Drivers of large model cars and pilots of large model helicopters need a standard-size brushless digital servo. It turns an arm to the angle set by a pulse from the receiver and holds it there against road or rotor loads. Existing trays, arms and receivers must fit. The servo gets vibration, dust, splashes and now and then a jammed linkage. Owners want to exchange worn drive parts with hand tools.

The maker is a small precision machining and gear-cutting shop. Its finest hob is module 0.3, and it cannot grind bores under 3 mm.

| Need | Target or limit |
|---|---|
| Stall torque | 2.9 N m (30 kg cm class), for seconds |
| Speed, unloaded, 7.4 V | 0.09 s per 60 degrees |
| Lasting load | 4.8 kg on a 20 mm arm: held without limit, or lifted for a third of the time |
| Case temperature under that load, room at 25 °C | at most 70 °C |
| Travel | at least 160 degrees; a stall at either end does no harm |
| Supply | 7.4 V (6.0 to 8.4 V); three-way plug at 2.54 mm pitch, 3 A mean |
| Receiver | 250 mm away |
| Tray | opening 41 x 20.5 mm; screws on 48.8 x 10 mm, in rubbers for 4.5 mm holes |
| Output axis | 10 mm from the middle of the case |
| Arm | 25-tooth, 90 degree V serration, 5.9 mm across, 3.7 mm long; M3 screw |
| Length, width, height | at most 60, 22 and 48 mm |
| Depth below the tray | at most 30 mm |
| Lead exit beyond the case end | at most 6 mm |
| Mass | at most 95 g |
| Sealing | dust and splash; no immersion |
| Volume | 1,500 a year |
| Works cost | at most €60 |

The designer's answer:

## What the arm asks of the motor

The lasting load is 4.8 kg × 9.81 × 0.02 m = 0.94 N m, so I rate the servo at 0.95 N m. At stall a 20 mm arm pulls with 2.9 / 0.02 = 145 N. The speed of 0.09 s per 60 degrees is 111 rpm.

A 17 mm brushless motor is about the largest that leaves a wall in a 20 mm case. The one I choose turns 30,200 rpm at 7.4 V, so the ratio is 30,200 / 111 = 272. Four greased meshes pass about 0.74 of the torque:

- Stall: 2.9 / (272 × 0.74) = 14.4 mN m, or 6.3 A at 2.3 mN m an ampere.
- Worn train passing 0.6: 17.8 mN m and 7.7 A. The motor gives 18 mN m at 8 A for seconds.

## Getting 272:1 into 20 mm of width

| Option | At the limits | Verdict |
|---|---|---|
| Three spur meshes, the last 3:1 | 9.5:1 in each of the others: 86 teeth × 0.3 = 25.8 mm across | wider than 22 mm |
| Worm stage, passing about 0.4 | 2.9 / (272 × 0.4) = 27 mN m | motor gives 18 |
| Four spur meshes on shared axes | largest wheel 17.1 mm across | chosen |

The meshes are 9:51 and 12:48 at module 0.3, 9:36 at 0.4 and 11:33 at 0.5. The first three have 9 mm centres and the last has 11. Output, centre pin and motor therefore lie at x = -10, 1 and 10. The first and third gears share the centre pin. The second turns on a short pin right above the motor, held by a post that bridges the motor pinion. Its wheel is bell-shaped and sits over the post.

The last mesh carries 2.9 / 0.00825 = 352 N on a 4.4 mm face. That is 160 MPa as force over face and module, and roughly 480 MPa at the tooth root with a form factor of 3. Brass would yield, so these gears are case-hardened 16MnCr5. The motor pinion sees only 14.4 / 1.35 = 11 N and can be brass.

## Two pins, a ball bearing and a bush

At stall the third gear pushes the centre pin with about 490 N. The pin is free over 9.85 mm between its bushes. A moment of about 0.8 N m gives 530 MPa in a hardened 2.5 mm pin; a 2 mm pin would see nearly twice that.

The output shaft has a bearing on each side of its gear, 13.45 mm apart between centres. The tooth force is 374 N and splits almost evenly. The arm's pull, taken at mid spline, adds 203 N above and 58 N below. In the worst direction for each, that makes 390 N on the upper bearing and 245 N on the lower. The upper one is an open 686 ball bearing, rated 440 N static. A 685, rated 280 N, would do below if the travel had no stop; because of the stop, the lower one is a plain bronze bush of the same size, 5 x 11 x 3 mm.

## A case that is also the radiator

| Option | Consequence | Verdict |
|---|---|---|
| Moulded plastic | insulates the motor; needs moulds | loses on heat |
| Die-cast aluminium | dies at an assumed €30,000 cost €20 a servo in the first year; seats still need machining | loses on cost |
| Steel from bar | about 35 g of aluminium becomes 102 g | over the mass limit |
| 6061-T6 from bar | no dies; every seat is cut on the mill | chosen |

The case has three tiers. The gear cover carries the ears and upper bearing, the middle case carries motor, deck and post, and the bottom cover closes the board. The motor stands on heat paste in a 17.04 mm bore, behind a 1.48 mm wall. Four grooves, 0.6 mm deep at the sides, leave 0.88 mm there.

I estimate that the case sheds 1 W for 11 K. Holding takes 1.4 W, which gives 40 °C. Lifting takes about 6.9 W at full speed; for a third of the time, with holding between, the mean is 3.2 W and the case reaches 60 °C. A thermistor makes the controller cut the current when the winding reaches 90 °C.

## Knowing the angle and ending the travel

A potentiometer under the deck reads the shaft through a moulded coupler. A magnetic sensor wouldn't wear, but needs another populated board under the shaft; the cost aim favours the potentiometer.

The controller stops at 90 degrees each way. At 94, a hardened 2.02 mm pin under the output wheel meets the round end of an arc in the deck. At stall it takes 2.9 / 0.0059 = 490 N. With a lever of 1.1 mm that is about 670 MPa in the pin. The shaft's lower bearing, 3.5 mm below the contact, takes 74% of it, 363 N. Its half of the tooth force adds 63 N along that and 174 N across, which makes 460 N, far over the static 280 of a 685 ball bearing. The bronze bush touches the shaft over 2.55 mm between the chamfers: 460 / (5 × 2.55) = 36 MPa, which bronze bears easily, for about 2% of the torque lost to friction. That raises the stall current to 6.4 A when new and 7.9 A when worn.

## Keeping the track out

A 0.5 mm cord lies in a 0.4 mm rebate at each case joint. The shaft's O-ring has a 1 mm cord in a 0.85 mm gap, a squeeze of 15%. A rubber grommet closes the lead's notch.

## Pieces and how they are made

| Pieces | Material | Process and what it asks |
|---|---|---|
| Gear cover, middle case, bottom cover | 6061-T6 | milled from bar, anodised; all the cover's inner seats in one set-up |
| Output gear | 16MnCr5 | turned, hobbed, spline broached, hardened, ground; a neck ends the broach's stroke |
| Three wheels | 16MnCr5 | turned, broached, hobbed, hardened, ground flat |
| Three pinions | 16MnCr5 | turned, reamed, hobbed, hardened; bores reamed beforehand, since they can't be ground |
| Motor pinion, three pin bushes | brass C360 | turned; the pinion hobbed |
| Shaft bush | phosphor bronze CuSn8 | turned, bore reamed to 5.02 mm; a push fit in the deck, so that it can be exchanged |
| Coupler | acetal | injection moulded |
| Grommet | NBR | pressed in a mould |
| Main board | FR4 | four layers, 35.4 x 15.4 x 0.8 mm |
| Insulating pad | PET | die-cut |

Each steel pinion's end is turned down, left soft and pressed through a toothed hole in its hardened wheel. The teeth carry the torque, so no key or weld is needed.

Motor, potentiometer, upper bearing, pins, seals, screws and the lead are bought. The lead is 300 mm of 22 AWG ribbon. The sensor's wires have a plug of their own, so that the board can be connected while it lies beside the case.

## Assembly and a gear change

1. Press the pin bushes into the case parts and push the shaft bush into the deck. Put the motor in from below and screw it from above.
2. Slide the first gear 2.3 mm sideways under the post, then drop in both pins.
3. Add second gear, shim, output gear and third gear.
4. Put upper bearing and seals in place, and lower the cover.
5. Fit coupler, potentiometer, grommet and board from below, and solder the motor's pins.
6. Close the bottom with four M2 x 30 screws, which clamp all three tiers. Calibrate travel and current limit.

For a gear change the same four screws come out. The upper gears lift off, and the pins, trapped only by the cover, pull out and free the first gear.

## Check against the brief

| Target | Verdict |
|---|---|
| Stall 2.9 N m | to be tested at 7.4 V; 6.4 A when new, with the bush; missed at 6.0 V when warm, since the supply is capped, and when worn: 2.9 × 0.6 / 0.74 = 2.35 N m. A worn train must get new gears, not a limit of 7.9 A: with that, the next new gears would give 2.9 × 0.74 / 0.6 = 3.6 N m and put 480 N on the upper bearing, over its static 440 |
| 0.09 s per 60 degrees | missed by the gears' drag: 30,200 / 272 = 111 rpm leaves nothing for it. The motor needs a faster winding, chosen once the drag is measured; it will draw more current for the same torque |
| Lasting load, case at most 70 °C | to be tested; estimate 60 °C |
| Travel 160 degrees, harmless stall at the ends | travel met, 180; stall on the stop to be tested: the shaft bush takes about 460 N, or 36 MPa |
| Supply, 3 A mean | plug met: three ways at 2.54 mm. The 3 A depend on a cap in the controller's program, which isn't part of this model and must still be written. At 7.4 V with a new train, 6.4² × 0.4 ohm and about 1 W of electronics make 17 W at stall, or 2.3 A, and 2.8 A once the winding is warm. At 6.0 V a warm winding would take 3.4 A (0.48 ohm, 21 W), and a worn train at 7.9 A would take 3.5 A even at 7.4 V (26 W). So the controller must cap the supply at a mean of 3 A; at 6.0 V that leaves √((3 × 6.0 − 1) / 0.48) = 5.95 A in the winding, at most 2.7 N m, or 2.2 when worn |
| Receiver at 250 mm | met, 300 mm lead |
| Tray, screws and output axis | met: case 40 x 20 mm in 41 x 20.5; 4.5 mm holes on 48.8 x 10 mm; axis 10 mm from the middle; the lead end goes in first, tilted |
| Arm | met: 25 teeth at 90 degrees, 5.9 mm across and 3.7 mm long, with an M3 thread |
| Length, width, height | met: 54.6, 20 and 43 mm, of 60, 22 and 48 |
| Depth below the tray | met, 26.5 mm of 30 |
| Lead exit | met, 5.3 mm of 6 |
| Mass | to be weighed: about 90 g as a sum of pieces, lead and board components |
| Dust and splash | to be tested |
| Vibration | to be tested, above all on the sensor's plug, which holds by friction |
| Jammed linkage | a slow jam is a stall; one at full speed is open, see below |
| Exchange with hand tools | partly missed: output gear, compound gears, pins and upper bearing can be exchanged, and so can the shaft bush, which is pushed out from below once motor, board and potentiometer are out; the neutral must then be trimmed again. But the pin bushes are pressed in and sized in place, and the motor pinion is pressed on a motor that is soldered to the board; the shim must be chosen again. Gear cover and middle case are therefore sold with bushes, motor, potentiometer and board fitted, travel and current limit calibrated on a set of gears in the shop, and gears with shims and a depth gauge; that is dear for one worn pin bush, and the buyer must say whether it will do |
| 1,500 a year | not shown: the shop's hours per servo must be worked out for about 29 a week. Bar work needs no casting dies; coupler and grommet need small moulds |
| €60 | not costed; bar stock, potentiometer and bought motor serve it |

Weak points that stay open:

- There is no clutch. The stop pin bears a stall, but not a blow at full speed. Only the controller's limit, 4 degrees earlier, guards against that, and nothing does in a jam. The rotor then carries about 0.1 J; to take that up within 2.9 N m needs 2 × 0.1 / 2.9 = 0.07 rad, or 4 degrees, of give. The model has no part for it: the servo needs a clutch, or the linkage a servo saver.
- The upper bearing has only 13% in hand. An arm shorter than about 16 mm would overload it at stall, and would need a larger bearing or a lower current limit.
- The potentiometer's track wears. Its rated life must be had from its maker and set against the servo's use.
- The small pinions' bores keep whatever distortion hardening gives them, so they run with 0.03 mm of play. Hardened samples must be gauged to show that this is enough.

To be done next; the model that follows still has the winding for 30,200 rpm, and all four hold up its release:

1. Stall a servo on both stops.
2. Measure the drag and order the winding.
3. Ask the buyer whether 2.9 N m must also hold at 6.0 V and with a worn train, how short the arms get, whether linkages have a servo saver, and whether worn bushes may be exchanged with their case part.
4. Write the controller's program; test stall torque, supply cap, case temperature, vibration and sealing; gauge hardened pinions; get the potentiometer's rated life; weigh the servo, work out the shop's hours and cost it.

design.py (build123d, millimetres) builds the pieces and their assembly, and ends with product, the parts list, where each made piece names the folder of its shop programs. Its other words: bodies: what moves as one, the first standing still; joins: how the copies of a body hold; joints: a tree, each at 0 in the pose drawn; stops: copies that meet at the end of a range; couples: gears, screws, belts and cables; cables: drawn only; order: each copy with the way it comes from, and how far; show: about six seconds of the product at work; yearly: how many are made in a year; spec: the ratings, loads, sizes and flows of such a product; drives: what moves each axis; tools: tool points with their payload. Part 1 of 2:

FILE: design.py
"""Standard-size brushless digital servo: 7.4 V, 0.09 s per 60 degrees, 30 kg cm."""
import math
from typing import NamedTuple

from build123d import *


# ---- Case. Heights count from the underside of the bottom cover.
LENGTH, WIDTH, CORNER = 40, 20, 0.8
BOTTOM_Z, SEAM_Z, TOP_Z = 3, 25.5, 38.4
END_X = 10  # centres of the round ends of core, rooms, lips and seals
GROOVES, GROOVE_Z, GROOVE_W, GROOVE_PITCH, CORE_R = 4, 9.75, 1.5, 3, 9.4
SCREW_X, SCREW_Y, SCREW_D, SCREW_L, SCREW_HOLE = 17.6, 7.6, 2, 30, 2.2
SCREW_SPOTS = [(sx * SCREW_X, sy * SCREW_Y) for sx, sy in ((-1, -1), (1, -1), (1, 1), (-1, 1))]
HEAD_BORE, HEAD_Z, THREAD_Z = 4, 2.1, 33  # counterbores, and the end of the cover's threads
SOCKET_R, LIP_R, LIP_H = 8.75, 8.72, 1.2  # each joint is located by a lip in a socket
GUIDE_H, GUIDE_RAMP = 2, (-5, -2)  # clear of the output wheel the upper lip rises, for 1.3 of straight land
LEAD_IN, MOUTH, EDGE = 0.3, 0.2, 0.1  # chamfers of what goes in, of what takes it, and of small edges
SEAL_CORD, SEAL_W, SEAL_DEPTH = 0.5, 0.6, 0.4

# ---- Gear cover
EAR_Z, EAR_T, EAR_SPAN, ROUND = 26.5, 2, 54.6, 2.5
EAR_BLEND, EAR_EDGE = 0.5, 0.2  # the blend at the ears' roots, and the chamfer round their tops
EAR_EDGE_X = 21.3  # the chamfer stops short of the body
MOUNT_X, MOUNT_Y, MOUNT_D, MOUNT_SLOT = 24.4, 5, 4.5, 3.3  # standard servo mount, 48.8 x 10
CROWN_HALF = [(-17.2, 7.35), (-9.2, 8.8), (1, 8.7), (16.5, 6.95)]  # the ridge from which the facets fall
CROWN = [(x, -y) for x, y in CROWN_HALF] + CROWN_HALF[::-1]
CROWN_Z, FACET_ANGLE = 38.6, 41  # the angle is from upright
BEVEL_Z, BEVEL_ANGLE = 38, 60  # the bevel round the top
NOTCH, NOTCH_R, NOTCH_Z = [(-12.4, 11), (-3.2, 6), (3.6, 11)], 1.6, 36.9
BOSS_STEPS, BOSS_EDGE = [(13.8, 38.9), (11.6, 39.3)], 0.25  # diameter and height of each step
PANEL_X, PANEL_L, PANEL_W, PANEL_R, PANEL_DEPTH = 6.3, 14.6, 11.6, 0.8, 0.2
SHAFT_HOLE = 6.2
CEILING_Z = 34.1
GLAND_D, GLAND_Z, GLAND_MOUTH = 7.7, 38.85, 8  # squeezes the shaft seal 15% and fills to 70%
SEAL_RAMP = 30  # the angle of the lead-ins that the shaft seal meets

# ---- Middle case and bottom cover
DECK_Z, DECK_R, MOTOR_Z, ROOM_Z, MOUTH_Z = 23.8, 8.1, 21.5, 19.3, 4.4
ROOM_R, ROOM_END_X, ROOM_CORNER, BAY_X = 8.6, -2.5, 3.2, -3  # room for sensor and board parts
POST_D, POST_Z, PINION_ROOM_D, PINION_ROOM_Z = 6.2, 28.5, 4.2, 25.5  # the post bridges the motor pinion
SHORT_SEAT_Z = 25.8
WINDOW_D, WINDOW_H, FIRST_SLIDE = 16, 1.5, 2.3  # the first wheel slides under the post
BOARD_SCREWS, BOARD_SEAT_D, BOARD_THREAD_L = [(-0.9, -5.1), (-0.9, 5.1)], 3, 4  # two bosses carry the main board
TRAY_R, TRAY_Z, FOOT_EDGE = 8, 0.7, 0.3
PAD_T, PAD_R = 0.2, 7.6


# ---- Gear train, 272 : 1
class Gear(NamedTuple):
    module: float
    teeth: int
    shift: float
    thinning: float = 0.02  # its half of the mesh's backlash

    @property
    def pitch_r(self):
        return self.module * self.teeth / 2

    @property
    def tip_r(self):
        return self.pitch_r + self.module * (1 + self.shift - TOPPING * max(self.shift, 0))

    @property
    def root_r(self):
        return self.pitch_r - self.module * (1.25 - self.shift)

    @property
    def form_r(self):
        """Where the involute ends and the rounded root begins."""
        return max(self.pitch_r * math.cos(math.radians(PRESSURE_ANGLE)), self.root_r + 0.4 * self.module)

    @property
    def stub_r(self):
        """A pinion's end is turned down to this where it is pressed into its wheel."""
        return round(self.pitch_r + 0.8 * self.module, 1)


PRESSURE_ANGLE, TOPPING = 20, 0.2  # a pinion's tips are cut back by this share of its shift
MOTOR_PINION, FIRST_WHEEL = Gear(0.3, 9, 0.4), Gear(0.3, 51, -0.4)
FIRST_PINION, SECOND_WHEEL = Gear(0.3, 12, 0.7), Gear(0.3, 48, -0.7)
SECOND_PINION, THIRD_WHEEL = Gear(0.4, 9, 0.5), Gear(0.4, 36, -0.5)
THIRD_PINION, OUTPUT_WHEEL = Gear(0.5, 11, 0.4, 0.01), Gear(0.5, 33, -0.4, 0.01)
OUTPUT_X = -END_X
CENTRE_X = OUTPUT_X + OUTPUT_WHEEL.pitch_r + THIRD_PINION.pitch_r
MOTOR_X = CENTRE_X + THIRD_WHEEL.pitch_r + SECOND_PINION.pitch_r
PRESS, GEAR_PLAY, SHAFT_PLAY = 0.02, 0.15, 0.1  # interference, and the end play of gears and output shaft
# At stall the third gear puts 490 N on the centre pin: 530 MPa in bending, and under 50 MPa on its bushes.
CENTRE_PIN_D, CENTRE_PIN_L, PIN_D, SHORT_PIN_L = 2.5, 15, 2, 10  # trapped by the cover, the pins pull out for a gear change
RUN_PLAY = 0.03  # of a pinion on its pin; the bore is reamed before hardening, not honed after
FIRST_RELIEF, SECOND_RELIEF = 0.04, 0.02  # a thin pinion's bore is so much wider in its stub, where the pressed wheel closes it
PIN_PILOT, PIN_NOSE = 1.8, 0.1  # a pin's end rests so far down in the pilot hole under its reamed seat


class Bush(NamedTuple):
    pin: float
    outside: float
    length: float


LOWER_BUSH, UPPER_BUSH, SMALL_BUSH = Bush(CENTRE_PIN_D, 4.5, 2.2), Bush(CENTRE_PIN_D, 4.5, 3.2), Bush(PIN_D, 4, 2.2)
BUSH_PLAY, BUSH_PROUD = 0.01, 0.2  # the bore is sized again once the bush is pressed in
BUSH_NOSE, BUSH_NOSE_L, BUSH_PILOT = 0.3, 0.5, 0.2  # nose and pilot hole are so much under size; the nose leads in, and bottoms past the reamed seat
SHIM_D, SHIM_T, SHIM_PLAY = 4, 0.1, 0.05  # chosen from 0.05 to 0.3 thick, by depth gauge, to leave 0.15 to 0.25 of end play in all
FIRST_FACE, SECOND_FACE, THIRD_FACE, OUTPUT_FACE = 1, 1.3, 2.2, 4.4
FIRST_PINION_L, THIRD_PINION_L, MOTOR_PINION_L, MOTOR_PINION_Z = 2.75, 6.8, 1.3, 23.85
SECOND_WHEEL_Z, BELL_D, BELL_H, BELL_BORE, BELL_DEPTH = 25.3, 8.8, 5.9, 6.6, 3.4
DISH_D, DISH_DEPTH = 11, 0.4  # the third wheel is dished
HUB_ANGLE = 120  # a wheel's toothed hole is countersunk, so that it forms its pinion's stub and doesn't shave it
FIRST_Z = DECK_Z + BUSH_PROUD
THIRD_Z = FIRST_Z + FIRST_PINION_L + SHIM_PLAY + SHIM_T
TRAIN_TOP_Z = THIRD_Z + THIRD_PINION_L
UPPER_BUSH_Z = TRAIN_TOP_Z + GEAR_PLAY
SECOND_PINION_L, SECOND_STUB_L = TRAIN_TOP_Z - POST_Z, SECOND_WHEEL_Z + BELL_H - POST_Z

# ---- Output shaft
SPLINE_TEETH, SPLINE_D, SPLINE_ROOT, FLUTE_ANGLE, FLUTE_FLOOR = 25, 5.9, 5.3, 90, 0.06  # the 25T V serration of standard servo arms
SPLINE_Z, SPLINE_TOP_Z, SPLINE_EDGE = 39.3, 43, 0.5
ARM_THREAD, ARM_THREAD_L, ARM_MOUTH = 3, 5, 3.4  # M3 for the arm's screw
NECK_D, NECK_L, RAMP_D = 5.2, 0.4, 5.6  # the broach ends its stroke in the neck; a ramp leads from there onto the seal's land
UPPER_SHOULDER_D, LOWER_SHOULDER_D, SHAFT_ROOT = 6.7, 6, 0.4
SHAFT_SEAL_CORD = 1  # the ring runs on the ground upper journal, and its bore passes over the spline
# At stall on a 20 mm arm the upper bearing takes 390 N of its static 440, the bush below 245 N. A stall on the stop puts 460 N on the bush: 36 MPa.
UPPER_BORE, UPPER_OD, UPPER_W, UPPER_RING_D = 6, 13, 3.5, 7.4  # open 686 (ISO 618/6; with shields it is 5 wide), a push fit on an h5 journal and in an H7 seat
LOWER_BORE, LOWER_OD, LOWER_W, LOWER_PLAY = 5, 11, 3, 0.02  # a plain bronze bush, a push fit in its H7 seat; the shaft runs in it with this play
BEARING_WAY, BEARING_EDGE, RACE_T, CAGE_DEPTH = 11.5, 0.15, 0.7, 0.3
TRAVEL, STOP_ANGLE = 90, 94  # each way: as far as the controller goes, and where the stop meets
STOP_R, STOP_PIN_D, STOP_PIN_L, STOP_PROUD = 5.9, PIN_D + PRESS, 6, 2  # under the wheel
# At stall the stop takes 490 N: 670 MPa in the pin, 150 MPa on the deck.
STOP_WAY_W = 2.2  # the pin runs in an arc in the deck, whose round ends cradle it
STOP_DEPTH = STOP_PIN_L - STOP_PROUD - PIN_NOSE
STOP_ARC = STOP_ANGLE - math.degrees((STOP_WAY_W - STOP_PIN_D) / 2 / STOP_R)
SLOT_L, SLOT_W, SLOT_DEPTH, SLOT_Y = 3.2, 1.6, 1.8, 0.3  # drives the sensor; off centre, so the coupler fits one way only
SHAFT_Z, SHOULDER_Z, UPPER_SEAT_Z = DECK_Z - LOWER_W, CEILING_Z - SHAFT_PLAY, CEILING_Z + UPPER_W
NECK_Z = SPLINE_Z - NECK_L
LAND_Z = NECK_Z - (UPPER_BORE - RAMP_D) / 2 / math.tan(math.radians(SEAL_RAMP))
GLAND_RAMP_L = (GLAND_MOUTH - GLAND_D) / 2 / math.tan(math.radians(SEAL_RAMP))

# ---- Motor
MOTOR_D, MOTOR_L, MOTOR_SEAT, MOTOR_SHAFT = 17, 18, 17.04, 1.5
MOTOR_NOSE_D, MOTOR_NOSE_H, ROTOR_D, ROTOR_L, HALL_T, HALL_D = 4, 0.6, 7, 11, 1, 15
MOTOR_SCREW_Y, MOTOR_THREAD_L, SMALL_D, SMALL_L, SMALL_HOLE = 5.5, 2.5, 1.6, 4, 1.8  # M1.6 screws of motor, sensor and board
PHASE_PINS, PHASE_PIN_D = [(-2.5, 4.6 * k) for k in (-1, 0, 1)], 0.8
HALL_PINS, HALL_PIN_D, PIN_TAIL = [(5.7, 1.27 * (k - 2.5)) for k in range(6)], 0.45, 1.7  # Hall switches and thermistor

# ---- Angle sensor
POT_D, POT_H, POT_FLANGE, POT_PILOT_D, POT_PILOT_H, POT_ROTOR_D = 12, 4, 1, 8, 0.5, 6
POT_EARS, POT_EAR_R, POT_LUG_L = [(5.3, -5.7), (5.3, 5.7)], 1.9, 1.5
POT_LUGS = [(2 * k, -4.6) for k in (-1, 0, 1)]
POT_PLAY = 0.04
STEM_D, STEM_FLAT, STEM_L, COLLAR_D, COLLAR_T, TANG_H, KEY_PLAY, TANG_SHIFT = 3, 1, 3, 4.8, 0.8, 1.8, 0.1, 0.4
CRUSH_R, CRUSH_BITE, CRUSH_TIP, CRUSH_PITCH = 0.25, 0.05, 0.3, 1  # ribs that take up the coupler's play
COUPLER_Z = ROOM_Z + POT_PILOT_H

# ---- Main board, grommet and lead
BOARD_Z, BOARD_T, BOARD_R, PIN_PLAY = 2.4, 0.8, 7.7, 0.3
BOARD_TOP_Z = BOARD_Z + BOARD_T
LEAD_PADS, LEAD_HOLE = [(-14, 2.2 * k) for k in (-1, 0, 1)], 1  # ground, supply, signal
SH_AT, SH_PITCH, SH_SOCKET, SH_PLUG = (-9.3, 4.85), 1, (5, 2.9, 4.25), (4, 2, 5)  # the sensor's JST SH socket and plug
SH_MATED, SH_KEY, SH_GRIP = 6.3, 0.5, 0.04
WIRE_D, WIRE_Z, POT_WIRE_D = 1.3, 4.75, 0.6
NOSE_L, NOSE_W, NOSE_Z, NOSE_R = 5.3, 8, 3, 0.5
NECK_W, NECK_TOP_Z, FLANGE_W, FLANGE_T = 5.6, 6.1, 7.6, 0.8
SQUEEZE_W, SQUEEZE_H, WIRE_GRIP, WIRE_WAIST = 0.5, 0.4, 1.1, 0.5  # the neck is larger than its notch, the passage smaller than the lead
PLUG_L, PLUG_W, PLUG_T, PLUG_PITCH, PLUG_KEY = 14, 7.9, 2.7, 2.54, 0.7  # JR servo plug

UP = (Align.CENTER, Align.CENTER, Align.MIN)
DOWN = (Align.CENTER, Align.CENTER, Align.MAX)


def level(z, x=0):
    return Plane(origin=(x, 0, z))


def polar(r, angle):
    return Vector(r * math.cos(angle), r * math.sin(angle))


def oval(radius, left=-END_X, right=END_X):
    """The round-ended outline of rooms, lips and core."""
    with BuildSketch(mode=Mode.PRIVATE) as outline:
        with Locations(((left + right) / 2, 0)):
            SlotCenterToCenter(right - left, 2 * radius)
    return outline.sketch


def lead_in(diameter, size=MOUTH):
    """The chamfer at the mouth of a bore that goes down from the origin."""
    with BuildPart(mode=Mode.PRIVATE) as cone:
        Cone(diameter / 2, diameter / 2 + size, size, align=DOWN)
    return cone.part


def bush_seat(bush, proud):
    """Goes down from the origin, where the bush's face lies, so far proud of the seat's mouth."""
    with BuildPart(mode=Mode.PRIVATE) as seat:
        Cylinder((bush.outside - BUSH_PILOT) / 2, bush.length, align=DOWN)
        Cylinder(bush.outside / 2, bush.length - BUSH_NOSE_L, align=DOWN)
        with Locations((0, 0, -proud)):
            add(lead_in(bush.outside))
    return seat.part


def footprint():
    with BuildSketch(mode=Mode.PRIVATE) as outline:
        Rectangle(LENGTH, WIDTH)
        chamfer(outline.vertices(), CORNER)
    return outline.sketch


def facet_run(z):
    """How far the facets stand outside the crown at this height."""
    return (CROWN_Z - z) * math.tan(math.radians(FACET_ANGLE))


def bevel_run(z):
    """How far the bevel stands outside its lower edge at this height."""
    return (BEVEL_Z - z) * math.tan(math.radians(BEVEL_ANGLE))


def crown(grow, corners):
    with BuildSketch(mode=Mode.PRIVATE) as outline:
        Polygon(*CROWN, align=None)
        offset(amount=grow, kind=corners)
    return outline.sketch


def notch(grow):
    with BuildSketch(mode=Mode.PRIVATE) as outline:
        Polygon(*NOTCH, align=None)
        if grow:
            offset(amount=grow, kind=Kind.INTERSECTION)
        fillet(outline.vertices().sort_by(Axis.Y)[0], NOTCH_R + grow)
    return outline.sketch


def half_tooth(gear, r, thinning):
    """Half the angle that an involute tooth takes up at this radius."""
    alpha = math.radians(PRESSURE_ANGLE)
    beta = math.acos(min(1, gear.pitch_r * math.cos(alpha) / r))
    at_pitch = (math.pi / 2 + 2 * gear.shift * math.tan(alpha) - thinning / gear.module) / gear.teeth
    return at_pitch + (math.tan(alpha) - alpha) - (math.tan(beta) - beta)


def teeth(gear, tip_r=None, root_r=None, tight=0):
    """A spur gear's outline, one tooth on +x."""
    thinning = gear.thinning + tight
    radii = [gear.form_r + ((tip_r or gear.tip_r) - gear.form_r) * t for t in (0, 0.5, 1)]
    pitch, edges = 2 * math.pi / gear.teeth, []
    flank = lambda k, side: [polar(r, k * pitch + side * half_tooth(gear, r, thinning)) for r in radii]
    for k in range(gear.teeth):
        rising, falling = flank(k, -1), flank(k, 1)[::-1]
        edges += [Edge.make_three_point_arc(*rising),
                  Edge.make_three_point_arc(rising[-1], polar(radii[-1], k * pitch), falling[0]),
                  Edge.make_three_point_arc(*falling),
                  Edge.make_three_point_arc(falling[-1], polar(root_r or gear.root_r, (k + 0.5) * pitch), flank(k + 1, -1)[0])]
    return Face(Wire(edges))


def toothed_hole(pinion):
    """The hole in a wheel that grips its pinion's turned-down teeth."""
    return teeth(pinion, pinion.stub_r - PRESS / 2, pinion.form_r, PRESS)


def flute():
    """The corners of one flute of the spline, on +x; it ends just outside the tips."""
    root, outer, floor = SPLINE_ROOT / 2, (SPLINE_D + FLUTE_FLOOR) / 2, FLUTE_FLOOR / 2
    mouth = floor + (outer - root) * math.tan(math.radians(FLUTE_ANGLE / 2))
    return [(outer, mouth), (root, floor), (root, -floor), (outer, -mouth)]


def ears():
    """The plate under the cover's body, with open holes and a blend up to the body."""
    with BuildPart(mode=Mode.PRIVATE) as plate:
        with BuildSketch(level(EAR_Z)):
            RectangleRounded(EAR_SPAN, WIDTH, ROUND)
            with GridLocations(2 * MOUNT_X, 2 * MOUNT_Y, 2, 2):
                Circle(MOUNT_D / 2, mode=Mode.SUBTRACT)
            with GridLocations(EAR_SPAN, 2 * MOUNT_Y, 2, 2):
                Rectangle(EAR_SPAN - 2 * MOUNT_X, MOUNT_SLOT, mode=Mode.SUBTRACT)
        extrude(amount=EAR_T)
        chamfer(plate.edges().group_by(Axis.Z)[-1], EAR_EDGE)
        with Locations(level(EAR_Z)):
            Box(2 * EAR_EDGE_X, WIDTH, EAR_T, align=UP)
        with BuildPart() as blend:
            with BuildSketch(level(EAR_Z + EAR_T + EAR_BLEND)) as rim:
                RectangleRounded(LENGTH + 2 * EAR_BLEND, WIDTH + 2 * EAR_BLEND, ROUND + EAR_BLEND)
            extrude(amount=-EAR_BLEND)
            with BuildSketch(Plane.YZ):
                with Locations((WIDTH / 2 + EAR_BLEND, EAR_Z + EAR_T + EAR_BLEND)):
                    Circle(EAR_BLEND)
            sweep(path=rim.sketch.wire(), mode=Mode.SUBTRACT)
            Box(EAR_SPAN, WIDTH - EDGE, TOP_Z, align=UP, mode=Mode.INTERSECT)
    return plate.part


def make_gear_cover():
    with BuildPart() as cover:
        # body, cut back to the facets and the bevel
        with BuildSketch(level(EAR_Z)):
            RectangleRounded(LENGTH, WIDTH, ROUND)
        extrude(amount=TOP_Z - EAR_Z)
        loft([level(z) * crown(facet_run(z), Kind.ARC) for z in (EAR_Z, TOP_Z)], ruled=True, mode=Mode.INTERSECT)
        loft([level(z) * crown(facet_run(BEVEL_Z) + bevel_run(z), Kind.INTERSECTION) for z in (EAR_Z, TOP_Z)], ruled=True, mode=Mode.INTERSECT)
        # waist notches
        with BuildPart(mode=Mode.PRIVATE) as waist:
            extrude(level(NOTCH_Z) * notch(0), BEVEL_Z - NOTCH_Z, dir=(0, 0, 1))
            loft([level(z) * notch(-bevel_run(z)) for z in (BEVEL_Z, CROWN_Z)], ruled=True)
            mirror(about=Plane.XZ)
        add(waist.part, mode=Mode.SUBTRACT)
        # stepped boss and name panel
        for diameter, top in BOSS_STEPS:
            with Locations((OUTPUT_X, 0, TOP_Z)):
                Cylinder(diameter / 2, top - TOP_Z, align=UP)
            chamfer(cover.edges().group_by(Axis.Z)[-1], BOSS_EDGE)
        with BuildSketch(level(TOP_Z, PANEL_X)):
            RectangleRounded(PANEL_L, PANEL_W, PANEL_R)
        extrude(amount=-PANEL_DEPTH, mode=Mode.SUBTRACT)
        # ears, and the foot under them
        add(ears())
        extrude(level(SEAM_Z) * footprint(), EAR_Z - SEAM_Z)
        # gear room and seal rebate
        extrude(level(SEAM_Z) * oval(SOCKET_R), CEILING_Z - SEAM_Z, mode=Mode.SUBTRACT)
        extrude(level(SEAM_Z) * oval(LIP_R + SEAL_W), SEAL_DEPTH, mode=Mode.SUBTRACT)
        # bearing seat, seal gland and shaft hole, with their lead-ins
        with Locations((OUTPUT_X, 0, CEILING_Z)):
            for diameter, top in ((UPPER_OD, UPPER_SEAT_Z), (GLAND_D, GLAND_Z), (SHAFT_HOLE, SPLINE_TOP_Z)):
                Cylinder(diameter / 2, top - CEILING_Z, align=UP, mode=Mode.SUBTRACT)
        with Locations(-level(CEILING_Z, OUTPUT_X)):
            add(lead_in(UPPER_OD, LEAD_IN), mode=Mode.SUBTRACT)
        with Locations((OUTPUT_X, 0, UPPER_SEAT_Z)):
            Cone(GLAND_MOUTH / 2, GLAND_D / 2, GLAND_RAMP_L, align=UP, mode=Mode.SUBTRACT)
        # bush seats and threads
        for x, bush in ((CENTRE_X, UPPER_BUSH), (MOTOR_X, SMALL_BUSH)):
            with Locations(-level(UPPER_BUSH_Z, x)):
                add(bush_seat(bush, CEILING_Z - UPPER_BUSH_Z), mode=Mode.SUBTRACT)
        with Locations(level(SEAM_Z)), Locations(*SCREW_SPOTS):
            Cylinder(SCREW_D / 2, THREAD_Z - SEAM_Z, align=UP, mode=Mode.SUBTRACT)
    return cover.part


def make_middle_case():
    with BuildPart() as case:
        extrude(level(BOTTOM_Z) * footprint(), SEAM_Z - BOTTOM_Z)
        # cooling grooves, down to a round-ended core
        for k in range(GROOVES):
            extrude(level(GROOVE_Z + k * GROOVE_PITCH) * (footprint() - oval(CORE_R)), GROOVE_W, mode=Mode.SUBTRACT)
        # lip, which is low under the output wheel
        with BuildPart() as lip:
            extrude(level(SEAM_Z) * oval(LIP_R), GUIDE_H)
            with BuildSketch(Plane.XZ):
                low, high = SEAM_Z + LIP_H, SEAM_Z + GUIDE_H
                Polygon((-LENGTH / 2, low), (GUIDE_RAMP[0], low), (GUIDE_RAMP[1], high), (-LENGTH / 2, high), align=None)
            extrude(amount=WIDTH, both=True, mode=Mode.SUBTRACT)
            chamfer([edge for edge in lip.edges() if edge.bounding_box().min.Z > SEAM_Z + EDGE and edge.bounding_box().size.X > EDGE], LEAD_IN)
        # deck, with the ways of the shaft bush and the stop pin
        with BuildSketch(level(DECK_Z)):
            add(oval(DECK_R, CENTRE_X - FIRST_SLIDE))
            with Locations((OUTPUT_X, 0)):
                Circle(BEARING_WAY / 2)
                SlotArc(Edge.make_circle(STOP_R, start_angle=180 - STOP_ARC, end_angle=180 + STOP_ARC), STOP_WAY_W)
        extrude(amount=POST_Z - DECK_Z, mode=Mode.SUBTRACT)
        # the post with its window
        with Locations((MOTOR_X, 0, DECK_Z)):
            Cylinder(POST_D / 2, POST_Z - DECK_Z, align=UP)
        with Locations((CENTRE_X, 0, DECK_Z)):
            Cylinder(WINDOW_D / 2, WINDOW_H, align=UP, mode=Mode.SUBTRACT)
        # from below: seal rebate, socket, sensor room, motor seat and the lead's notch
        extrude(level(BOTTOM_Z) * oval(LIP_R + SEAL_W), SEAL_DEPTH, mode=Mode.SUBTRACT)
        extrude(level(BOTTOM_Z) * oval(SOCKET_R), MOUTH_Z - BOTTOM_Z, mode=Mode.SUBTRACT)
        with BuildSketch(level(BOTTOM_Z)) as room:
            add(oval(ROOM_R))
            split(bisect_by=Plane.YZ.offset(ROOM_END_X), keep=Keep.BOTTOM)
            fillet(room.vertices().group_by(Axis.X)[-1], ROOM_CORNER)
            with Locations((BAY_X, 0)):
                Circle(ROOM_CORNER)
        extrude(amount=ROOM_Z - BOTTOM_Z, mode=Mode.SUBTRACT)
        with Locations((MOTOR_X, 0, BOTTOM_Z)):
            for diameter, top in ((MOTOR_SEAT, MOTOR_Z), (PINION_ROOM_D, PINION_ROOM_Z)):
                Cylinder(diameter / 2, top - BOTTOM_Z, align=UP, mode=Mode.SUBTRACT)
        with Locations((-LENGTH / 2, 0, BOTTOM_Z)):
            Box(LENGTH / 4, NECK_W, NECK_TOP_Z - BOTTOM_Z, align=UP, mode=Mode.SUBTRACT)
        # the board's bosses
        with Locations(level(BOARD_TOP_Z)), Locations(*BOARD_SCREWS):
            Cylinder(BOARD_SEAT_D / 2, MOUTH_Z - BOARD_TOP_Z, align=UP)
            Cylinder(SMALL_D / 2, BOARD_THREAD_L, align=UP, mode=Mode.SUBTRACT)
        # seats and screw holes in post and deck
        with Locations((MOTOR_X, 0, POST_Z)):
            CounterBoreHole(PIN_PILOT / 2, PIN_D / 2, POST_Z - SHORT_SEAT_Z, POST_Z - PINION_ROOM_Z)
            add(lead_in(PIN_D), mode=Mode.SUBTRACT)
        with Locations((OUTPUT_X, 0, DECK_Z)):
            CounterBoreHole(POT_PILOT_D / 2, LOWER_OD / 2, LOWER_W, DECK_Z - ROOM_Z)
            add(lead_in(LOWER_OD), mode=Mode.SUBTRACT)
            with Locations(*POT_EARS):
                Hole(SMALL_D / 2, DECK_Z - ROOM_Z)
        with Locations((CENTRE_X, 0, FIRST_Z)):
            add(bush_seat(LOWER_BUSH, BUSH_PROUD), mode=Mode.SUBTRACT)
        with Locations((MOTOR_X, -MOTOR_SCREW_Y, DECK_Z), (MOTOR_X, MOTOR_SCREW_Y, DECK_Z)):
            Hole(SMALL_HOLE / 2, DECK_Z - MOTOR_Z)
        with Locations(*SCREW_SPOTS):
            Hole(SCREW_HOLE / 2, SEAM_Z)
    return case.part


def make_bottom_cover():
    with BuildPart() as cover:
        extrude(footprint(), BOTTOM_Z)
        chamfer(cover.edges().group_by(Axis.Z)[0], FOOT_EDGE)
        extrude(level(BOTTOM_Z) * oval(LIP_R), LIP_H)
        chamfer(cover.edges().group_by(Axis.Z)[-1], LEAD_IN)
        extrude(level(TRAY_Z) * oval(TRAY_R), BOTTOM_Z + LIP_H, mode=Mode.SUBTRACT)
        # the lip is lowered under the grommet
        with Locations((-LENGTH / 2, 0, BOTTOM_Z + SEAL_DEPTH)):
            Box(LENGTH / 4, NOSE_W, LIP_H, align=UP, mode=Mode.SUBTRACT)
        with Locations(-Plane.XY), Locations(*SCREW_SPOTS):
            CounterBoreHole(SCREW_HOLE / 2, HEAD_BORE / 2, HEAD_Z, BOTTOM_Z)
    return cover.part


def make_output_gear():
    wheel_top = THIRD_Z + OUTPUT_FACE
    outline = [(0, SHAFT_Z), (LOWER_BORE - 2 * LEAD_IN, SHAFT_Z), (LOWER_BORE, SHAFT_Z + LEAD_IN), (LOWER_BORE, DECK_Z),  # lower journal
               (LOWER_SHOULDER_D, DECK_Z), (LOWER_SHOULDER_D, THIRD_Z), (UPPER_SHOULDER_D, wheel_top), (UPPER_SHOULDER_D, SHOULDER_Z),  # shoulders
               (UPPER_BORE, SHOULDER_Z), (UPPER_BORE, LAND_Z), (RAMP_D, NECK_Z), (NECK_D, NECK_Z), (NECK_D, SPLINE_Z),  # journal, ramp and neck
               (SPLINE_D - 2 * MOUTH, SPLINE_Z), (SPLINE_D, SPLINE_Z + MOUTH), (SPLINE_D, SPLINE_TOP_Z - SPLINE_EDGE),  # spline
               (SPLINE_D - 2 * SPLINE_EDGE, SPLINE_TOP_Z), (0, SPLINE_TOP_Z)]
    with BuildPart() as gear:
        with BuildSketch(Plane.XZ):
            Polygon(*[(diameter / 2, z) for diameter, z in outline], align=None)
        revolve(axis=Axis.Z)
        extrude(level(THIRD_Z) * teeth(OUTPUT_WHEEL), OUTPUT_FACE)
        roots = gear.edges().filter_by(GeomType.CIRCLE).filter_by_position(Axis.Z, THIRD_Z, wheel_top)
        fillet(roots.filter_by(lambda edge: edge.is_closed), SHAFT_ROOT)
        with BuildSketch(level(SPLINE_Z)):
            with PolarLocations(0, SPLINE_TEETH):
                Polygon(*flute(), align=None)
        extrude(amount=SPLINE_TOP_Z - SPLINE_Z, mode=Mode.SUBTRACT)
        with Locations((0, 0, SPLINE_TOP_Z)):
            CounterSinkHole(ARM_THREAD / 2, ARM_MOUTH / 2, ARM_THREAD_L, 90)
        # the stop pin's seat and the coupler's slot
        with Locations(-level(THIRD_Z, -STOP_R)):
            CounterBoreHole(PIN_PILOT / 2, PIN_D / 2, STOP_DEPTH, OUTPUT_FACE)
            add(lead_in(PIN_D, EDGE), mode=Mode.SUBTRACT)
        with BuildSketch(level(SHAFT_Z)):
            with Locations((0, SLOT_Y)):
                SlotOverall(SLOT_L, SLOT_W)
        extrude(amount=SLOT_DEPTH, mode=Mode.SUBTRACT)
        chamfer(gear.faces().sort_by(Axis.Z)[0].inner_wires()[0].edges(), MOUTH)
    return gear.part


def pinion(gear, length, stub, pin, relief=0):
    """A pinion that runs on its pin; its lower end is turned down and left soft, to bite into the wheel like a knurl."""
    with BuildPart() as part:
        extrude(teeth(gear), length)
        with BuildSketch(Plane.XZ):
            Polygon((gear.stub_r - EDGE, 0), (gear.tip_r + 1, 0), (gear.tip_r + 1, stub), (gear.stub_r, stub), (gear.stub_r, EDGE), align=None)
        revolve(axis=Axis.Z, mode=Mode.SUBTRACT)
        Hole((pin + RUN_PLAY) / 2)
        if relief:
            Cylinder((pin + RUN_PLAY + relief) / 2, stub, align=UP, mode=Mode.SUBTRACT)
        for end, wider in ((-Plane.XY, relief), (level(length), 0)):
            with Locations(end):
                add(lead_in(pin + RUN_PLAY + wider, EDGE), mode=Mode.SUBTRACT)
    return part.part


def make_first_pinion():
    return pinion(FIRST_PINION, FIRST_PINION_L, FIRST_FACE, CENTRE_PIN_D, FIRST_RELIEF)


def make_second_pinion():
    return pinion(SECOND_PINION, SECOND_PINION_L, SECOND_STUB_L, PIN_D, SECOND_RELIEF)


def make_third_pinion():
    return pinion(THIRD_PINION, THIRD_PINION_L, THIRD_FACE, CENTRE_PIN_D)


def hub_mouth(pinion):
    """Radius and depth of the countersink's cone."""
    radius = pinion.stub_r + EDGE / 2
    return radius, radius / math.tan(math.radians(HUB_ANGLE / 2))


def hub_hole(pinion, length):
    """The toothed hole, countersunk at the top, where the pinion enters."""
    radius, depth = hub_mouth(pinion)
    with BuildPart(mode=Mode.PRIVATE) as hole:
        extrude(toothed_hole(pinion), length)
        with Locations((0, 0, length)):
            Cone(0, radius, depth, align=DOWN)
    return hole.part


def make_first_wheel():
    with BuildPart() as wheel:
        extrude(teeth(FIRST_WHEEL), FIRST_FACE)
        add(hub_hole(FIRST_PINION, FIRST_FACE), mode=Mode.SUBTRACT)
    return wheel.part


def make_second_wheel():
    with BuildPart() as wheel:
        extrude(teeth(SECOND_WHEEL), SECOND_FACE)
        Cylinder(BELL_D / 2, BELL_H, align=UP)  # the bell sits over the post
        chamfer(wheel.edges().group_by(Axis.Z)[-1], FOOT_EDGE)
        Cylinder(BELL_BORE / 2, BELL_DEPTH, align=UP, mode=Mode.SUBTRACT)
        add(hub_hole(SECOND_PINION, BELL_H), mode=Mode.SUBTRACT)
    return wheel.part


def make_third_wheel():
    with BuildPart() as wheel:
        extrude(teeth(THIRD_WHEEL), THIRD_FACE)
        Cylinder(DISH_D / 2, DISH_DEPTH, align=UP, mode=Mode.SUBTRACT)
        add(hub_hole(THIRD_PINION, THIRD_FACE), mode=Mode.SUBTRACT)
    return wheel.part


def make_motor_pinion():
    with BuildPart() as part:
        extrude(teeth(MOTOR_PINION), MOTOR_PINION_L)
        with Locations(-Plane.XY):  # countersunk where the shaft enters
            CounterSinkHole((MOTOR_SHAFT - PRESS) / 2, MOTOR_SHAFT / 2 + EDGE, MOTOR_PINION_L, 90)
    return part.part


def pin_bush(bush):
    """Stands on its nose; the pin enters at the top."""
    bore, nose, seat = (bush.pin + BUSH_PLAY) / 2, (bush.outside - BUSH_NOSE) / 2, (bush.outside + PRESS) / 2
    with BuildPart() as part:
        with BuildSketch(Plane.XZ):
            Polygon((bore, 0), (nose, 0), (nose, BUSH_NOSE_L), (seat, BUSH_NOSE_L + seat - nose), (seat, bush.length - EDGE),
                    (seat - EDGE, bush.length), (bore + MOUTH, bush.length), (bore, bush.length - MOUTH), align=None)
        revolve(axis=Axis.Z)
    return part.part


def make_pin_bush():
    return pin_bush(LOWER_BUSH)


def make_upper_pin_bush():
    return pin_bush(UPPER_BUSH)


def make_small_pin_bush():
    return pin_bush(SMALL_BUSH)


def make_shaft_bush():
    """Plain, since a stall on the stop would overload a ball bearing of this size."""
    return ring(LOWER_BORE + LOWER_PLAY, LOWER_OD, LOWER_W, BEARING_EDGE)


def d_section(play):
    with BuildSketch(mode=Mode.PRIVATE) as section:
        Circle((STEM_D - play) / 2)
        split(bisect_by=Plane.YZ.offset(STEM_FLAT - play / 2), keep=Keep.BOTTOM)
    return section.sketch


def crush_rib(length):
    """Stands on the collar, and ends in a point short of the lead-in."""
    straight = length - LEAD_IN - CRUSH_TIP
    with BuildPart(mode=Mode.PRIVATE) as rib:
        Cylinder(CRUSH_R, straight, align=UP)
        with Locations((0, 0, straight)):
            Cone(CRUSH_R, CRUSH_BITE, CRUSH_TIP, align=UP)
    return rib.part


def make_sensor_coupler():
    inset, tang_rib, stem_rib = CRUSH_R - CRUSH_BITE, crush_rib(TANG_H), crush_rib(STEM_L)
    with BuildPart() as coupler:
        Cylinder(COLLAR_D / 2, COLLAR_T, align=UP)
        extrude(d_section(KEY_PLAY), -STEM_L)  # keyed in the potentiometer
        with BuildSketch(level(COLLAR_T)):
            with Locations((0, SLOT_Y)):
                SlotOverall(SLOT_L - TANG_SHIFT, SLOT_W - KEY_PLAY)  # the tang can shift along the shaft's slot
        extrude(amount=TANG_H)
        chamfer(coupler.edges().group_by(Axis.Z)[-1] + coupler.edges().group_by(Axis.Z)[0], LEAD_IN)
        # crush ribs: two on each side of the tang, two on the stem's flat and two behind it
        with Locations((0, SLOT_Y, COLLAR_T)), GridLocations(CRUSH_PITCH, SLOT_W - 2 * inset, 2, 2):
            add(tang_rib)
        flat = [(STEM_FLAT - inset, side * CRUSH_PITCH / 2) for side in (-1, 1)]
        back = [polar(STEM_D / 2 - inset, math.radians(angle)) for angle in (135, 225)]
        with Locations(*flat, *back):
            add(stem_rib, rotation=(180, 0, 0))
    return coupler.part


def lead_passage():
    """Three lobes that close round the ribbon's wires."""
    with BuildSketch(mode=Mode.PRIVATE) as section:
        with GridLocations(WIRE_D, 0, 3, 1):
            Circle(WIRE_GRIP / 2)
        Rectangle(2 * WIRE_D, WIRE_WAIST)
    return section.sketch


def make_cable_grommet():
    """The origin lies on the lead's axis, in the case's end face."""
    wall, low = Plane.YZ, BOTTOM_Z + SEAL_DEPTH - WIRE_Z
    top, room_x = NECK_TOP_Z - WIRE_Z, LENGTH / 2 - END_X
    with BuildPart() as grommet:
        with BuildSketch(wall):
            with Locations((0, top)):
                RectangleRounded(NOSE_W, NECK_TOP_Z - NOSE_Z, NOSE_R, align=(Align.CENTER, Align.MAX))
        extrude(amount=-NOSE_L)
        with BuildSketch(level(low)):  # the bottom cover squeezes the neck into its notch; the flange lies against the room's wall
            with Locations((room_x, 0)):
                Circle(ROOM_R)
            Rectangle(room_x, FLANGE_W, align=(Align.MIN, Align.CENTER), mode=Mode.INTERSECT)
            Rectangle(room_x, NECK_W + SQUEEZE_W, align=(Align.MIN, Align.CENTER))
            with Locations((room_x, 0)):
                Circle(ROOM_R - FLANGE_T, mode=Mode.SUBTRACT)
        extrude(amount=top - low + SQUEEZE_H)
        extrude(wall * lead_passage(), NOSE_L, both=True, mode=Mode.SUBTRACT)
    return grommet.part


def make_insulating_pad():
    with BuildPart() as pad:
        extrude(oval(PAD_R), PAD_T)
    return pad.part


def make_main_board():
    with BuildPart() as board:
        with BuildSketch():
            add(oval(BOARD_R))
            for spots, diameter in ((LEAD_PADS, LEAD_HOLE), (BOARD_SCREWS, SMALL_HOLE)):
                with Locations(*spots):
                    Circle(diameter / 2, mode=Mode.SUBTRACT)
            for spots, diameter in ((PHASE_PINS, PHASE_PIN_D), (HALL_PINS, HALL_PIN_D)):
                with Locations((MOTOR_X, 0)), Locations(*spots):
                    Circle((diameter + PIN_PLAY) / 2, mode=Mode.SUBTRACT)
        extrude(amount=BOARD_T)
    return board.part


# ---- Bought parts
def make_motor_stator():
    """The origin lies in the front face."""
    with BuildPart() as can:
        Cylinder(MOTOR_D / 2, MOTOR_L - HALL_T, align=DOWN)
        chamfer(can.edges().filter_by(GeomType.CIRCLE), FOOT_EDGE)
        Cylinder(MOTOR_NOSE_D / 2, MOTOR_NOSE_H, align=UP)
        with Locations((0, 0, -MOTOR_L / 2)):
            Cylinder(ROTOR_D / 2 + 0.3, ROTOR_L + 1, mode=Mode.SUBTRACT)
        Hole(MOTOR_SHAFT / 2 + 0.02)
        with Locations((0, -MOTOR_SCREW_Y), (0, MOTOR_SCREW_Y)):
            Hole(SMALL_D / 2, MOTOR_THREAD_L)
    return can.part


def make_motor_rotor():
    with BuildPart() as rotor:
        with Locations((0, 0, MOTOR_PINION_Z + MOTOR_PINION_L - MOTOR_Z)):
            Cylinder(MOTOR_SHAFT / 2, MOTOR_L + 2.4, align=DOWN)
        chamfer(rotor.edges().group_by(Axis.Z)[-1], 0.1)
        with Locations((0, 0, -MOTOR_L / 2)):
            Cylinder(ROTOR_D / 2, ROTOR_L)
    return rotor.part


def make_motor_hall_board():
    with BuildPart() as board:
        Cylinder(HALL_D / 2, HALL_T, align=UP)
        Hole(MOTOR_SHAFT)  # an anvil backs the shaft through here while the pinion is pressed on
        for spots, diameter in ((PHASE_PINS, PHASE_PIN_D), (HALL_PINS, HALL_PIN_D)):
            with Locations(*spots):
                Cylinder(diameter / 2, PIN_TAIL, align=DOWN)
    return board.part


def make_potentiometer_body():
    """The origin lies in the face that bears on the deck."""
    with BuildPart() as body:
        Cylinder(POT_D / 2, POT_H, align=DOWN)
        Cylinder((POT_PILOT_D - POT_PLAY) / 2, POT_PILOT_H, align=UP)
        with BuildSketch():
            for ear in POT_EARS:
                SlotCenterPoint(Vector(ear) / 2, ear, 2 * POT_EAR_R)
            with Locations(*POT_EARS):
                Circle(SMALL_HOLE / 2, mode=Mode.SUBTRACT)
        extrude(amount=-POT_FLANGE)
        with Locations(level(-POT_H)), Locations(*POT_LUGS):
            Box(1, 0.3, POT_LUG_L, align=DOWN)
        with Locations((0, 0, POT_PILOT_H)):
            Hole((POT_ROTOR_D + POT_PLAY) / 2, POT_H)
    return body.part


def make_potentiometer_rotor():
    with BuildPart() as rotor:
        Cylinder(POT_ROTOR_D / 2, POT_H - POT_PLAY, align=DOWN)
        extrude(d_section(0), -POT_H, mode=Mode.SUBTRACT)
    return rotor.part


def ring(bore, outside, width, edge=0):
    with BuildPart() as part:
        Cylinder(outside / 2, width, align=UP)
        Hole(bore / 2)
        if edge:
            chamfer(part.edges().filter_by(GeomType.CIRCLE), edge)
    return part.part


def outer_ring(inner_ring, outside, width):
    """Balls and cage fill it up to the inner ring, and lie below its faces."""
    with BuildPart() as part:
        add(ring(outside - 2 * RACE_T, outside, width, BEARING_EDGE))
        with Locations((0, 0, CAGE_DEPTH)):
            add(ring(inner_ring + EDGE, outside - RACE_T, width - 2 * CAGE_DEPTH))
    return part.part


def make_upper_bearing_outer_ring():
    return outer_ring(UPPER_RING_D, UPPER_OD, UPPER_W)


def make_upper_bearing_inner_ring():
    return ring(UPPER_BORE, UPPER_RING_D, UPPER_W, BEARING_EDGE)


def make_shim():
    return ring(CENTRE_PIN_D + EDGE, SHIM_D, SHIM_T)


def dowel(diameter, length, edge):
    with BuildPart() as pin:
        Cylinder(diameter / 2, length, align=UP)
        chamfer(pin.edges().filter_by(GeomType.CIRCLE), edge)
    return pin.part


def make_centre_pin():
    return dowel(CENTRE_PIN_D, CENTRE_PIN_L, LEAD_IN)


def make_short_pin():
    return dowel(PIN_D, SHORT_PIN_L, MOUTH)


def make_stop_pin():
    return dowel(STOP_PIN_D, STOP_PIN_L, MOUTH)


def make_case_screw():
    with BuildPart() as screw:
        Cylinder(1.9, 2, align=UP)
        Cylinder(SCREW_D / 2, SCREW_L, align=DOWN)
        chamfer([screw.edges().sort_by(Axis.Z)[k] for k in (0, -1)], MOUTH)
        with BuildSketch(level(2)):
            RegularPolygon(0.75, 6, major_radius=False)
        extrude(amount=-1.1, mode=Mode.SUBTRACT)
    return screw.part


def make_small_screw():
    with BuildPart() as screw:
        Cylinder(1.6, 1.3, align=UP)
        fillet(screw.edges().sort_by(Axis.Z)[-1], 0.6)
        Cylinder(SMALL_D / 2, SMALL_L, align=DOWN)
        with Locations((0, 0, 1.3)), PolarLocations(0, 2, angular_range=180):
            Box(1.6, 0.4, 0.7, align=DOWN, mode=Mode.SUBTRACT)
    return screw.part


def make_shaft_seal():
    with BuildPart() as seal:
        Torus((UPPER_BORE + SHAFT_SEAL_CORD) / 2, SHAFT_SEAL_CORD / 2)
    return seal.part


def make_case_seal():
    """A round ring, as it lies stretched over a lip."""
    with BuildPart() as seal:
        with BuildSketch(Plane.YZ):
            with Locations((LIP_R + SEAL_CORD / 2, 0)):
                Circle(SEAL_CORD / 2)
        sweep(path=oval(LIP_R + SEAL_CORD / 2).wire())
    return seal.part


def make_plug():
    """The wires enter at the origin; the keyed housing runs along +x."""
    with BuildPart() as plug:
        with BuildSketch(Plane.YZ) as section:
            Rectangle(PLUG_W, PLUG_T)
            chamfer(section.vertices().group_by(Axis.Y)[-1], PLUG_KEY)
        extrude(amount=PLUG_L)
        for x, size, depth in ((0, WIRE_D + 0.3, 3), (PLUG_L, 0.9, -6)):
            with BuildSketch(Plane.YZ.offset(x)):
                with GridLocations(PLUG_PITCH, 0, 3, 1):
                    Rectangle(size, size)
            extrude(amount=depth, mode=Mode.SUBTRACT)
        with Locations((0.6 * PLUG_L, 0, PLUG_T / 2)), GridLocations(0, PLUG_PITCH, 1, 3):
            Box(3, 1.2, 0.4, align=DOWN, mode=Mode.SUBTRACT)  # the contacts' latch windows
    return plug.part


def sh_section(tight=0):
    """Two cut corners key the plug."""
    with BuildSketch(mode=Mode.PRIVATE) as section:
        Rectangle(SH_PLUG[0] - tight, SH_PLUG[1] - tight)
        chamfer(section.vertices().group_by(Axis.Y)[-1], SH_KEY)
    return section.sketch


def make_sensor_socket():
    with BuildPart() as socket:
        Box(*SH_SOCKET, align=UP)
        extrude(level(SH_MATED - SH_PLUG[2]) * sh_section(SH_GRIP), SH_PLUG[2], dir=(0, 0, 1), mode=Mode.SUBTRACT)
        chamfer(socket.faces().sort_by(Axis.Z)[-1].inner_wires()[0].edges(), MOUTH)
    return socket.part


def make_sensor_plug():
    """The wires enter at the origin; the housing runs down."""
    with BuildPart() as plug:
        extrude(sh_section(), SH_PLUG[2], dir=(0, 0, -1))
        Box(*SH_SOCKET[:2], SH_PITCH, align=DOWN)  # the rim that fingers grip
        with GridLocations(SH_PITCH, 0, 3, 1):
            Hole((POT_WIRE_D + EDGE) / 2, 2 * SH_PITCH)
    return plug.part


def meshed(angle, gear, toward, mate):
    """The angle at which mate, lying toward that direction, meshes with gear."""
    return toward + 180 - (0.5 - (toward - angle) * gear.teeth / 360 % 1) * 360 / mate.teeth

THIRD_TURN = meshed(0, OUTPUT_WHEEL, 0, THIRD_PINION)
SECOND_TURN = meshed(THIRD_TURN, THIRD_WHEEL, 0, SECOND_PINION)
FIRST_TURN = meshed(SECOND_TURN, SECOND_WHEEL, 180, FIRST_PINION)
MOTOR_TURN = meshed(FIRST_TURN, FIRST_WHEEL, 0, MOTOR_PINION)

LEAD_WAY = [(-18, 0, WIRE_Z, 0), (-LENGTH / 2 - NOSE_L, 0, WIRE_Z, 0), (-31, 0, 4.2, 35), (-39, 0, 4.7, 60), (-50, 0, 2.7, 80), (-65, -1, 2, 90),
            (-85, -1, 2, 90), (-110, -1, 2, 90), (-150, -2, 2.1, 90)]
LEAD_BACK = [(-161, 7, 2.1, 90), (-150, 15, 2, 70), (-125, 8, 0.7, 0), (-100, 6, 0.7, 0),
             (-70, 7, 0.7, 0), (-50, 13, 0.7, 0), (-36, 14, 1.2, 20), (-24, 13, 3.2, 80)]
PLUG_AT = (-16, 12.5, PLUG_W / 2)
SLACK_R, SLACK_TOP_Z, SLACK_LOW_Z = 2.3, 14.4, 6.4  # the sensor's wires lie in an S, and reach 15 out of the case

if __name__ == "__main__":
    flip = lambda x, y, z, turn=0: Location((x, y, z), (0, 0, turn)) * Location((0, 0, 0), (180, 0, 0))
    case_screw, small_screw, case_seal = make_case_screw(), make_small_screw(), make_case_seal()
    assembly = Compound(children=[
        Location((0, 0, 0)) * make_middle_case(),  # Middle case-1
        Location((0, 0, 0)) * make_gear_cover(),  # Gear cover-1
        Location((0, 0, 0)) * make_bottom_cover(),  # Bottom cover-1
        *[flip(x, y, HEAD_Z) * case_screw for x, y in SCREW_SPOTS],  # Case screw
        *[Location((0, 0, z + SEAL_DEPTH / 2)) * case_seal for z in (SEAM_Z, BOTTOM_Z)],  # Case seal
        Location((OUTPUT_X, 0, 0)) * make_output_gear(),  # Output gear-1
        Location((OUTPUT_X - STOP_R, 0, THIRD_Z - STOP_PROUD)) * make_stop_pin(),  # Stop pin-1
        Location((OUTPUT_X, 0, SHOULDER_Z)) * make_upper_bearing_outer_ring(),  # Upper bearing outer ring-1
        Location((OUTPUT_X, 0, SHOULDER_Z)) * make_upper_bearing_inner_ring(),  # Upper bearing inner ring-1
        Location((OUTPUT_X, 0, SHAFT_Z)) * make_shaft_bush(),  # Shaft bush-1
        Location((OUTPUT_X, 0, (UPPER_SEAT_Z + GLAND_Z) / 2)) * make_shaft_seal(),  # Shaft seal-1
        flip(CENTRE_X, 0, TRAIN_TOP_Z, THIRD_TURN) * make_third_wheel(),  # Third wheel-1
        flip(CENTRE_X, 0, TRAIN_TOP_Z, THIRD_TURN) * make_third_pinion(),  # Third pinion-1
        Location((MOTOR_X, 0, SECOND_WHEEL_Z), SECOND_TURN) * make_second_wheel(),  # Second wheel-1
        Location((MOTOR_X, 0, POST_Z), SECOND_TURN) * make_second_pinion(),  # Second pinion-1
        Location((CENTRE_X, 0, FIRST_Z), FIRST_TURN) * make_first_wheel(),  # First wheel-1
        Location((CENTRE_X, 0, FIRST_Z), FIRST_TURN) * make_first_pinion(),  # First pinion-1
        Location((CENTRE_X, 0, THIRD_Z - SHIM_T)) * make_shim(),  # Shim-1
        Location((CENTRE_X, 0, FIRST_Z - LOWER_BUSH.length)) * make_centre_pin(),  # Centre pin-1
        Location((MOTOR_X, 0, SHORT_SEAT_Z - PIN_NOSE)) * make_short_pin(),  # Short pin-1
        Location((CENTRE_X, 0, FIRST_Z - LOWER_BUSH.length)) * make_pin_bush(),  # Pin bush-1
        flip(CENTRE_X, 0, UPPER_BUSH_Z + UPPER_BUSH.length) * make_upper_pin_bush(),  # Upper pin bush-1
        flip(MOTOR_X, 0, UPPER_BUSH_Z + SMALL_BUSH.length) * make_small_pin_bush(),  # Small pin bush-1
        Location((MOTOR_X, 0, MOTOR_Z)) * make_motor_stator(),  # Motor stator-1
        Location((MOTOR_X, 0, MOTOR_Z)) * make_motor_rotor(),  # Motor rotor-1
        Location((MOTOR_X, 0, MOTOR_Z - MOTOR_L)) * make_motor_hall_board(),  # Motor Hall board-1
        Location((MOTOR_X, 0, MOTOR_PINION_Z), MOTOR_TURN) * make_motor_pinion(),  # Motor pinion-1
        *[Location((MOTOR_X, side * MOTOR_SCREW_Y, DECK_Z)) * small_screw for side in (-1, 1)],  # Small screw
        *[flip(OUTPUT_X + x, y, ROOM_Z - POT_FLANGE) * small_screw for x, y in POT_EARS],  # Small screw
        *[flip(x, y, BOARD_Z) * small_screw for x, y in BOARD_SCREWS],  # Small screw
        Location((OUTPUT_X, 0, ROOM_Z)) * make_potentiometer_body(),  # Potentiometer body-1
        Location((OUTPUT_X, 0, COUPLER_Z)) * make_potentiometer_rotor(),  # Potentiometer rotor-1
        Location((OUTPUT_X, 0, COUPLER_Z)) * make_sensor_coupler(),  # Sensor coupler-1
        Location((0, 0, BOARD_Z)) * make_main_board(),  # Main board-1
        Location((*SH_AT, BOARD_TOP_Z)) * make_sensor_socket(),  # Sensor socket-1
        Location((*SH_AT, BOARD_TOP_Z + SH_MATED)) * make_sensor_plug(),  # Sensor plug-1
        Location((0, 0, TRAY_Z)) * make_insulating_pad(),  # Insulating pad-1
        Location((-LENGTH / 2, 0, WIRE_Z)) * make_cable_grommet(),  # Cable grommet-1
        Location(PLUG_AT, (-90, 0, 0)) * make_plug(),  # Plug-1
    ])


def lead_wire(k):
    """The way of one wire of the ribbon, from its pad to its socket: k is -1, 0 or 1."""
    x, y = LEAD_PADS[k + 1]
    points = [Vector(x, y, BOARD_TOP_Z + WIRE_D / 2)]
    for side, run in ((1, LEAD_WAY), (-1, LEAD_BACK)):
        for x, y, z, twist in run:
            points.append(Vector(x, y, z) + Vector(0, side * k * WIRE_D, 0).rotate(Axis.X, side * twist))
    points.append(Vector(PLUG_AT) + Vector(0, 0, k * PLUG_PITCH))
    ways = [tuple((points[1] - points[0]).normalized())] + [(-1, 0, 0)] * 2 + [tuple((b - a).normalized()) for a, b in zip(points[2:], points[4:])] + [(1, 0, 0)]
    return [["case", list(point), list(way)] for point, way in zip(points, ways)]


def sensor_wire(k):
    """From the plug over an arch and through a loop to the lug: k is -1, 0 or 1."""
    (x, y), (lug_x, lug_y) = (SH_AT[0] + k * SH_PITCH, SH_AT[1]), POT_LUGS[k + 1]
    down_y = y - 2 * SLACK_R
    loop_r = (down_y - lug_y) / 2
    up, across, down = [0, 0, 1], [0, -1, 0], [0, 0, -1]
    way = [(y, BOARD_TOP_Z + SH_MATED, up), (y, SLACK_TOP_Z - SLACK_R, up), (y - SLACK_R, SLACK_TOP_Z, across), (down_y, SLACK_TOP_Z - SLACK_R, down),
           (down_y, SLACK_LOW_Z + loop_r, down), (down_y - loop_r, SLACK_LOW_Z, across), (lug_y, SLACK_LOW_Z + loop_r, up)]
    return [["case", [x, y, z], heading] for y, z, heading in way] + [["case", [OUTPUT_X + lug_x, lug_y, ROOM_Z - POT_H - POT_LUG_L], up]]


def hinge(name, x, z, **more):
    return {"name": name, "type": "hinge", "on": "case", "moves": name, "at": [x, 0, z], "axis": [0, 0, 1], **more}


def mesh(follows, drive, small, large, between):
    return {"follows": follows, "drive": drive, "ratio": -large.teeth / small.teeth, "between": between}


def above(*copies, travel=20):
    return {"put": list(copies), "from": [0, 0, 1], "travel": travel}


def below(*copies, travel=25):
    return {"put": list(copies), "from": [0, 0, -1], "travel": travel}


ALUMINIUM, GEAR_STEEL, BRASS = "aluminium 6061-T6", "case-hardening steel 16MnCr5", "brass C360"
MOTOR = ("brushless motor 17 x 18, slotted, 4 poles, with Hall sensors and thermistor, 7.4 V, 30200 rpm, 0.4 ohm, "
         "12 W continuous at the shaft, 18 mN m at 8 A for seconds")
POT = "servo potentiometer 12 mm, 5k linear, 220 degrees, hollow rotor"
UPPER = "open ball bearing 6 x 13 x 3.5, type 686, C0 440 N"
PIN = {"material": "hardened steel, 60 HRC", "finish": "ground steel"}
RACE = {"material": "bearing steel", "finish": "ground steel"}

product = {
    "name": "Brushless digital servo",
    "yearly": 1500,
    "pieces": {
        "Gear cover": {"folder": "gear_cover", "material": ALUMINIUM, "finish": "#1c1c20 anodised aluminium",
                       "threads": [{"male": False, "d": SCREW_D, "pitch": 0.4, "from": [x, y, SEAM_Z], "to": [x, y, THREAD_Z]} for x, y in SCREW_SPOTS]},
        # The grooves are cut after anodising and stay bare; the case is listed in one finish
        "Middle case": {"folder": "middle_case", "material": ALUMINIUM, "finish": "#2b9cff anodised aluminium"},
        "Bottom cover": {"folder": "bottom_cover", "material": ALUMINIUM, "finish": "#1c1c20 anodised aluminium"},
        "Output gear": {"folder": "output_gear", "material": GEAR_STEEL, "finish": "blackened steel"},
        "Third wheel": {"folder": "third_wheel", "material": GEAR_STEEL, "finish": "steel"},
        "Third pinion": {"folder": "third_pinion", "material": GEAR_STEEL, "finish": "steel"},
        "Second wheel": {"folder": "second_wheel", "material": GEAR_STEEL, "finish": "steel"},
        "Second pinion": {"folder": "second_pinion", "material": GEAR_STEEL, "finish": "steel"},
        "First wheel": {"folder": "first_wheel", "material": GEAR_STEEL, "finish": "steel"},
        "First pinion": {"folder": "first_pinion", "material": GEAR_STEEL, "finish": "steel"},
        "Motor pinion": {"folder": "motor_pinion", "material": BRASS, "finish": "brass"},
        "Pin bush": {"folder": "pin_bush", "material": BRASS, "finish": "brass"},
        "Upper pin bush": {"folder": "upper_pin_bush", "material": BRASS, "finish": "brass"},
        "Small pin bush": {"folder": "small_pin_bush", "material": BRASS, "finish": "brass"},
        "Shaft bush": {"folder": "shaft_bush", "material": "phosphor bronze CuSn8", "finish": "bronze"},
        "Sensor coupler": {"folder": "sensor_coupler", "material": "acetal (POM)", "finish": "white plastic"},
        "Cable grommet": {"folder": "cable_grommet", "material": "rubber NBR", "finish": "black rubber"},
        "Insulating pad": {"folder": "insulating_pad", "material": "PET", "finish": "white plastic"},
        "Main board": {"folder": "main_board", "material": "FR4", "finish": "green"},
        "Motor stator": {"bought": MOTOR, "material": "steel, nickel plated", "finish": "nickel", "grams": 15,
                         "threads": [{"male": False, "d": SMALL_D, "pitch": 0.35, "from": [0, y, 0], "to": [0, y, -MOTOR_THREAD_L]}
                                     for y in (-MOTOR_SCREW_Y, MOTOR_SCREW_Y)]},
        "Motor rotor": {"bought": MOTOR, "material": "stainless steel", "finish": "steel", "grams": 3.4},
        "Motor Hall board": {"bought": MOTOR, "material": "FR4 with tinned brass pins", "finish": "green plastic", "grams": 0.5},
        "Potentiometer body": {"bought": POT, "material": "PBT-GF30", "finish": "black plastic", "grams": 1},
        "Potentiometer rotor": {"bought": POT, "material": "PBT-GF30", "finish": "grey plastic", "grams": 0.1},
        "Sensor socket": {"bought": "JST SH socket BM03B-SRSS-TB, 3 ways at 1 mm, top entry", "material": "PA6", "finish": "white plastic", "grams": 0.1},
        "Sensor plug": {"bought": "JST SH plug SHR-03V-S-B, on three 32 AWG wires of 30 mm", "material": "PBT-GF30", "finish": "white plastic", "grams": 0.1},
        "Upper bearing outer ring": {"bought": UPPER, **RACE, "grams": 1.5},
        "Upper bearing inner ring": {"bought": UPPER, **RACE, "grams": 0.4},
        "Centre pin": {"bought": f"hardened and ground pin {CENTRE_PIN_D} h5 x {CENTRE_PIN_L}, 100Cr6", **PIN, "grams": 0.57},
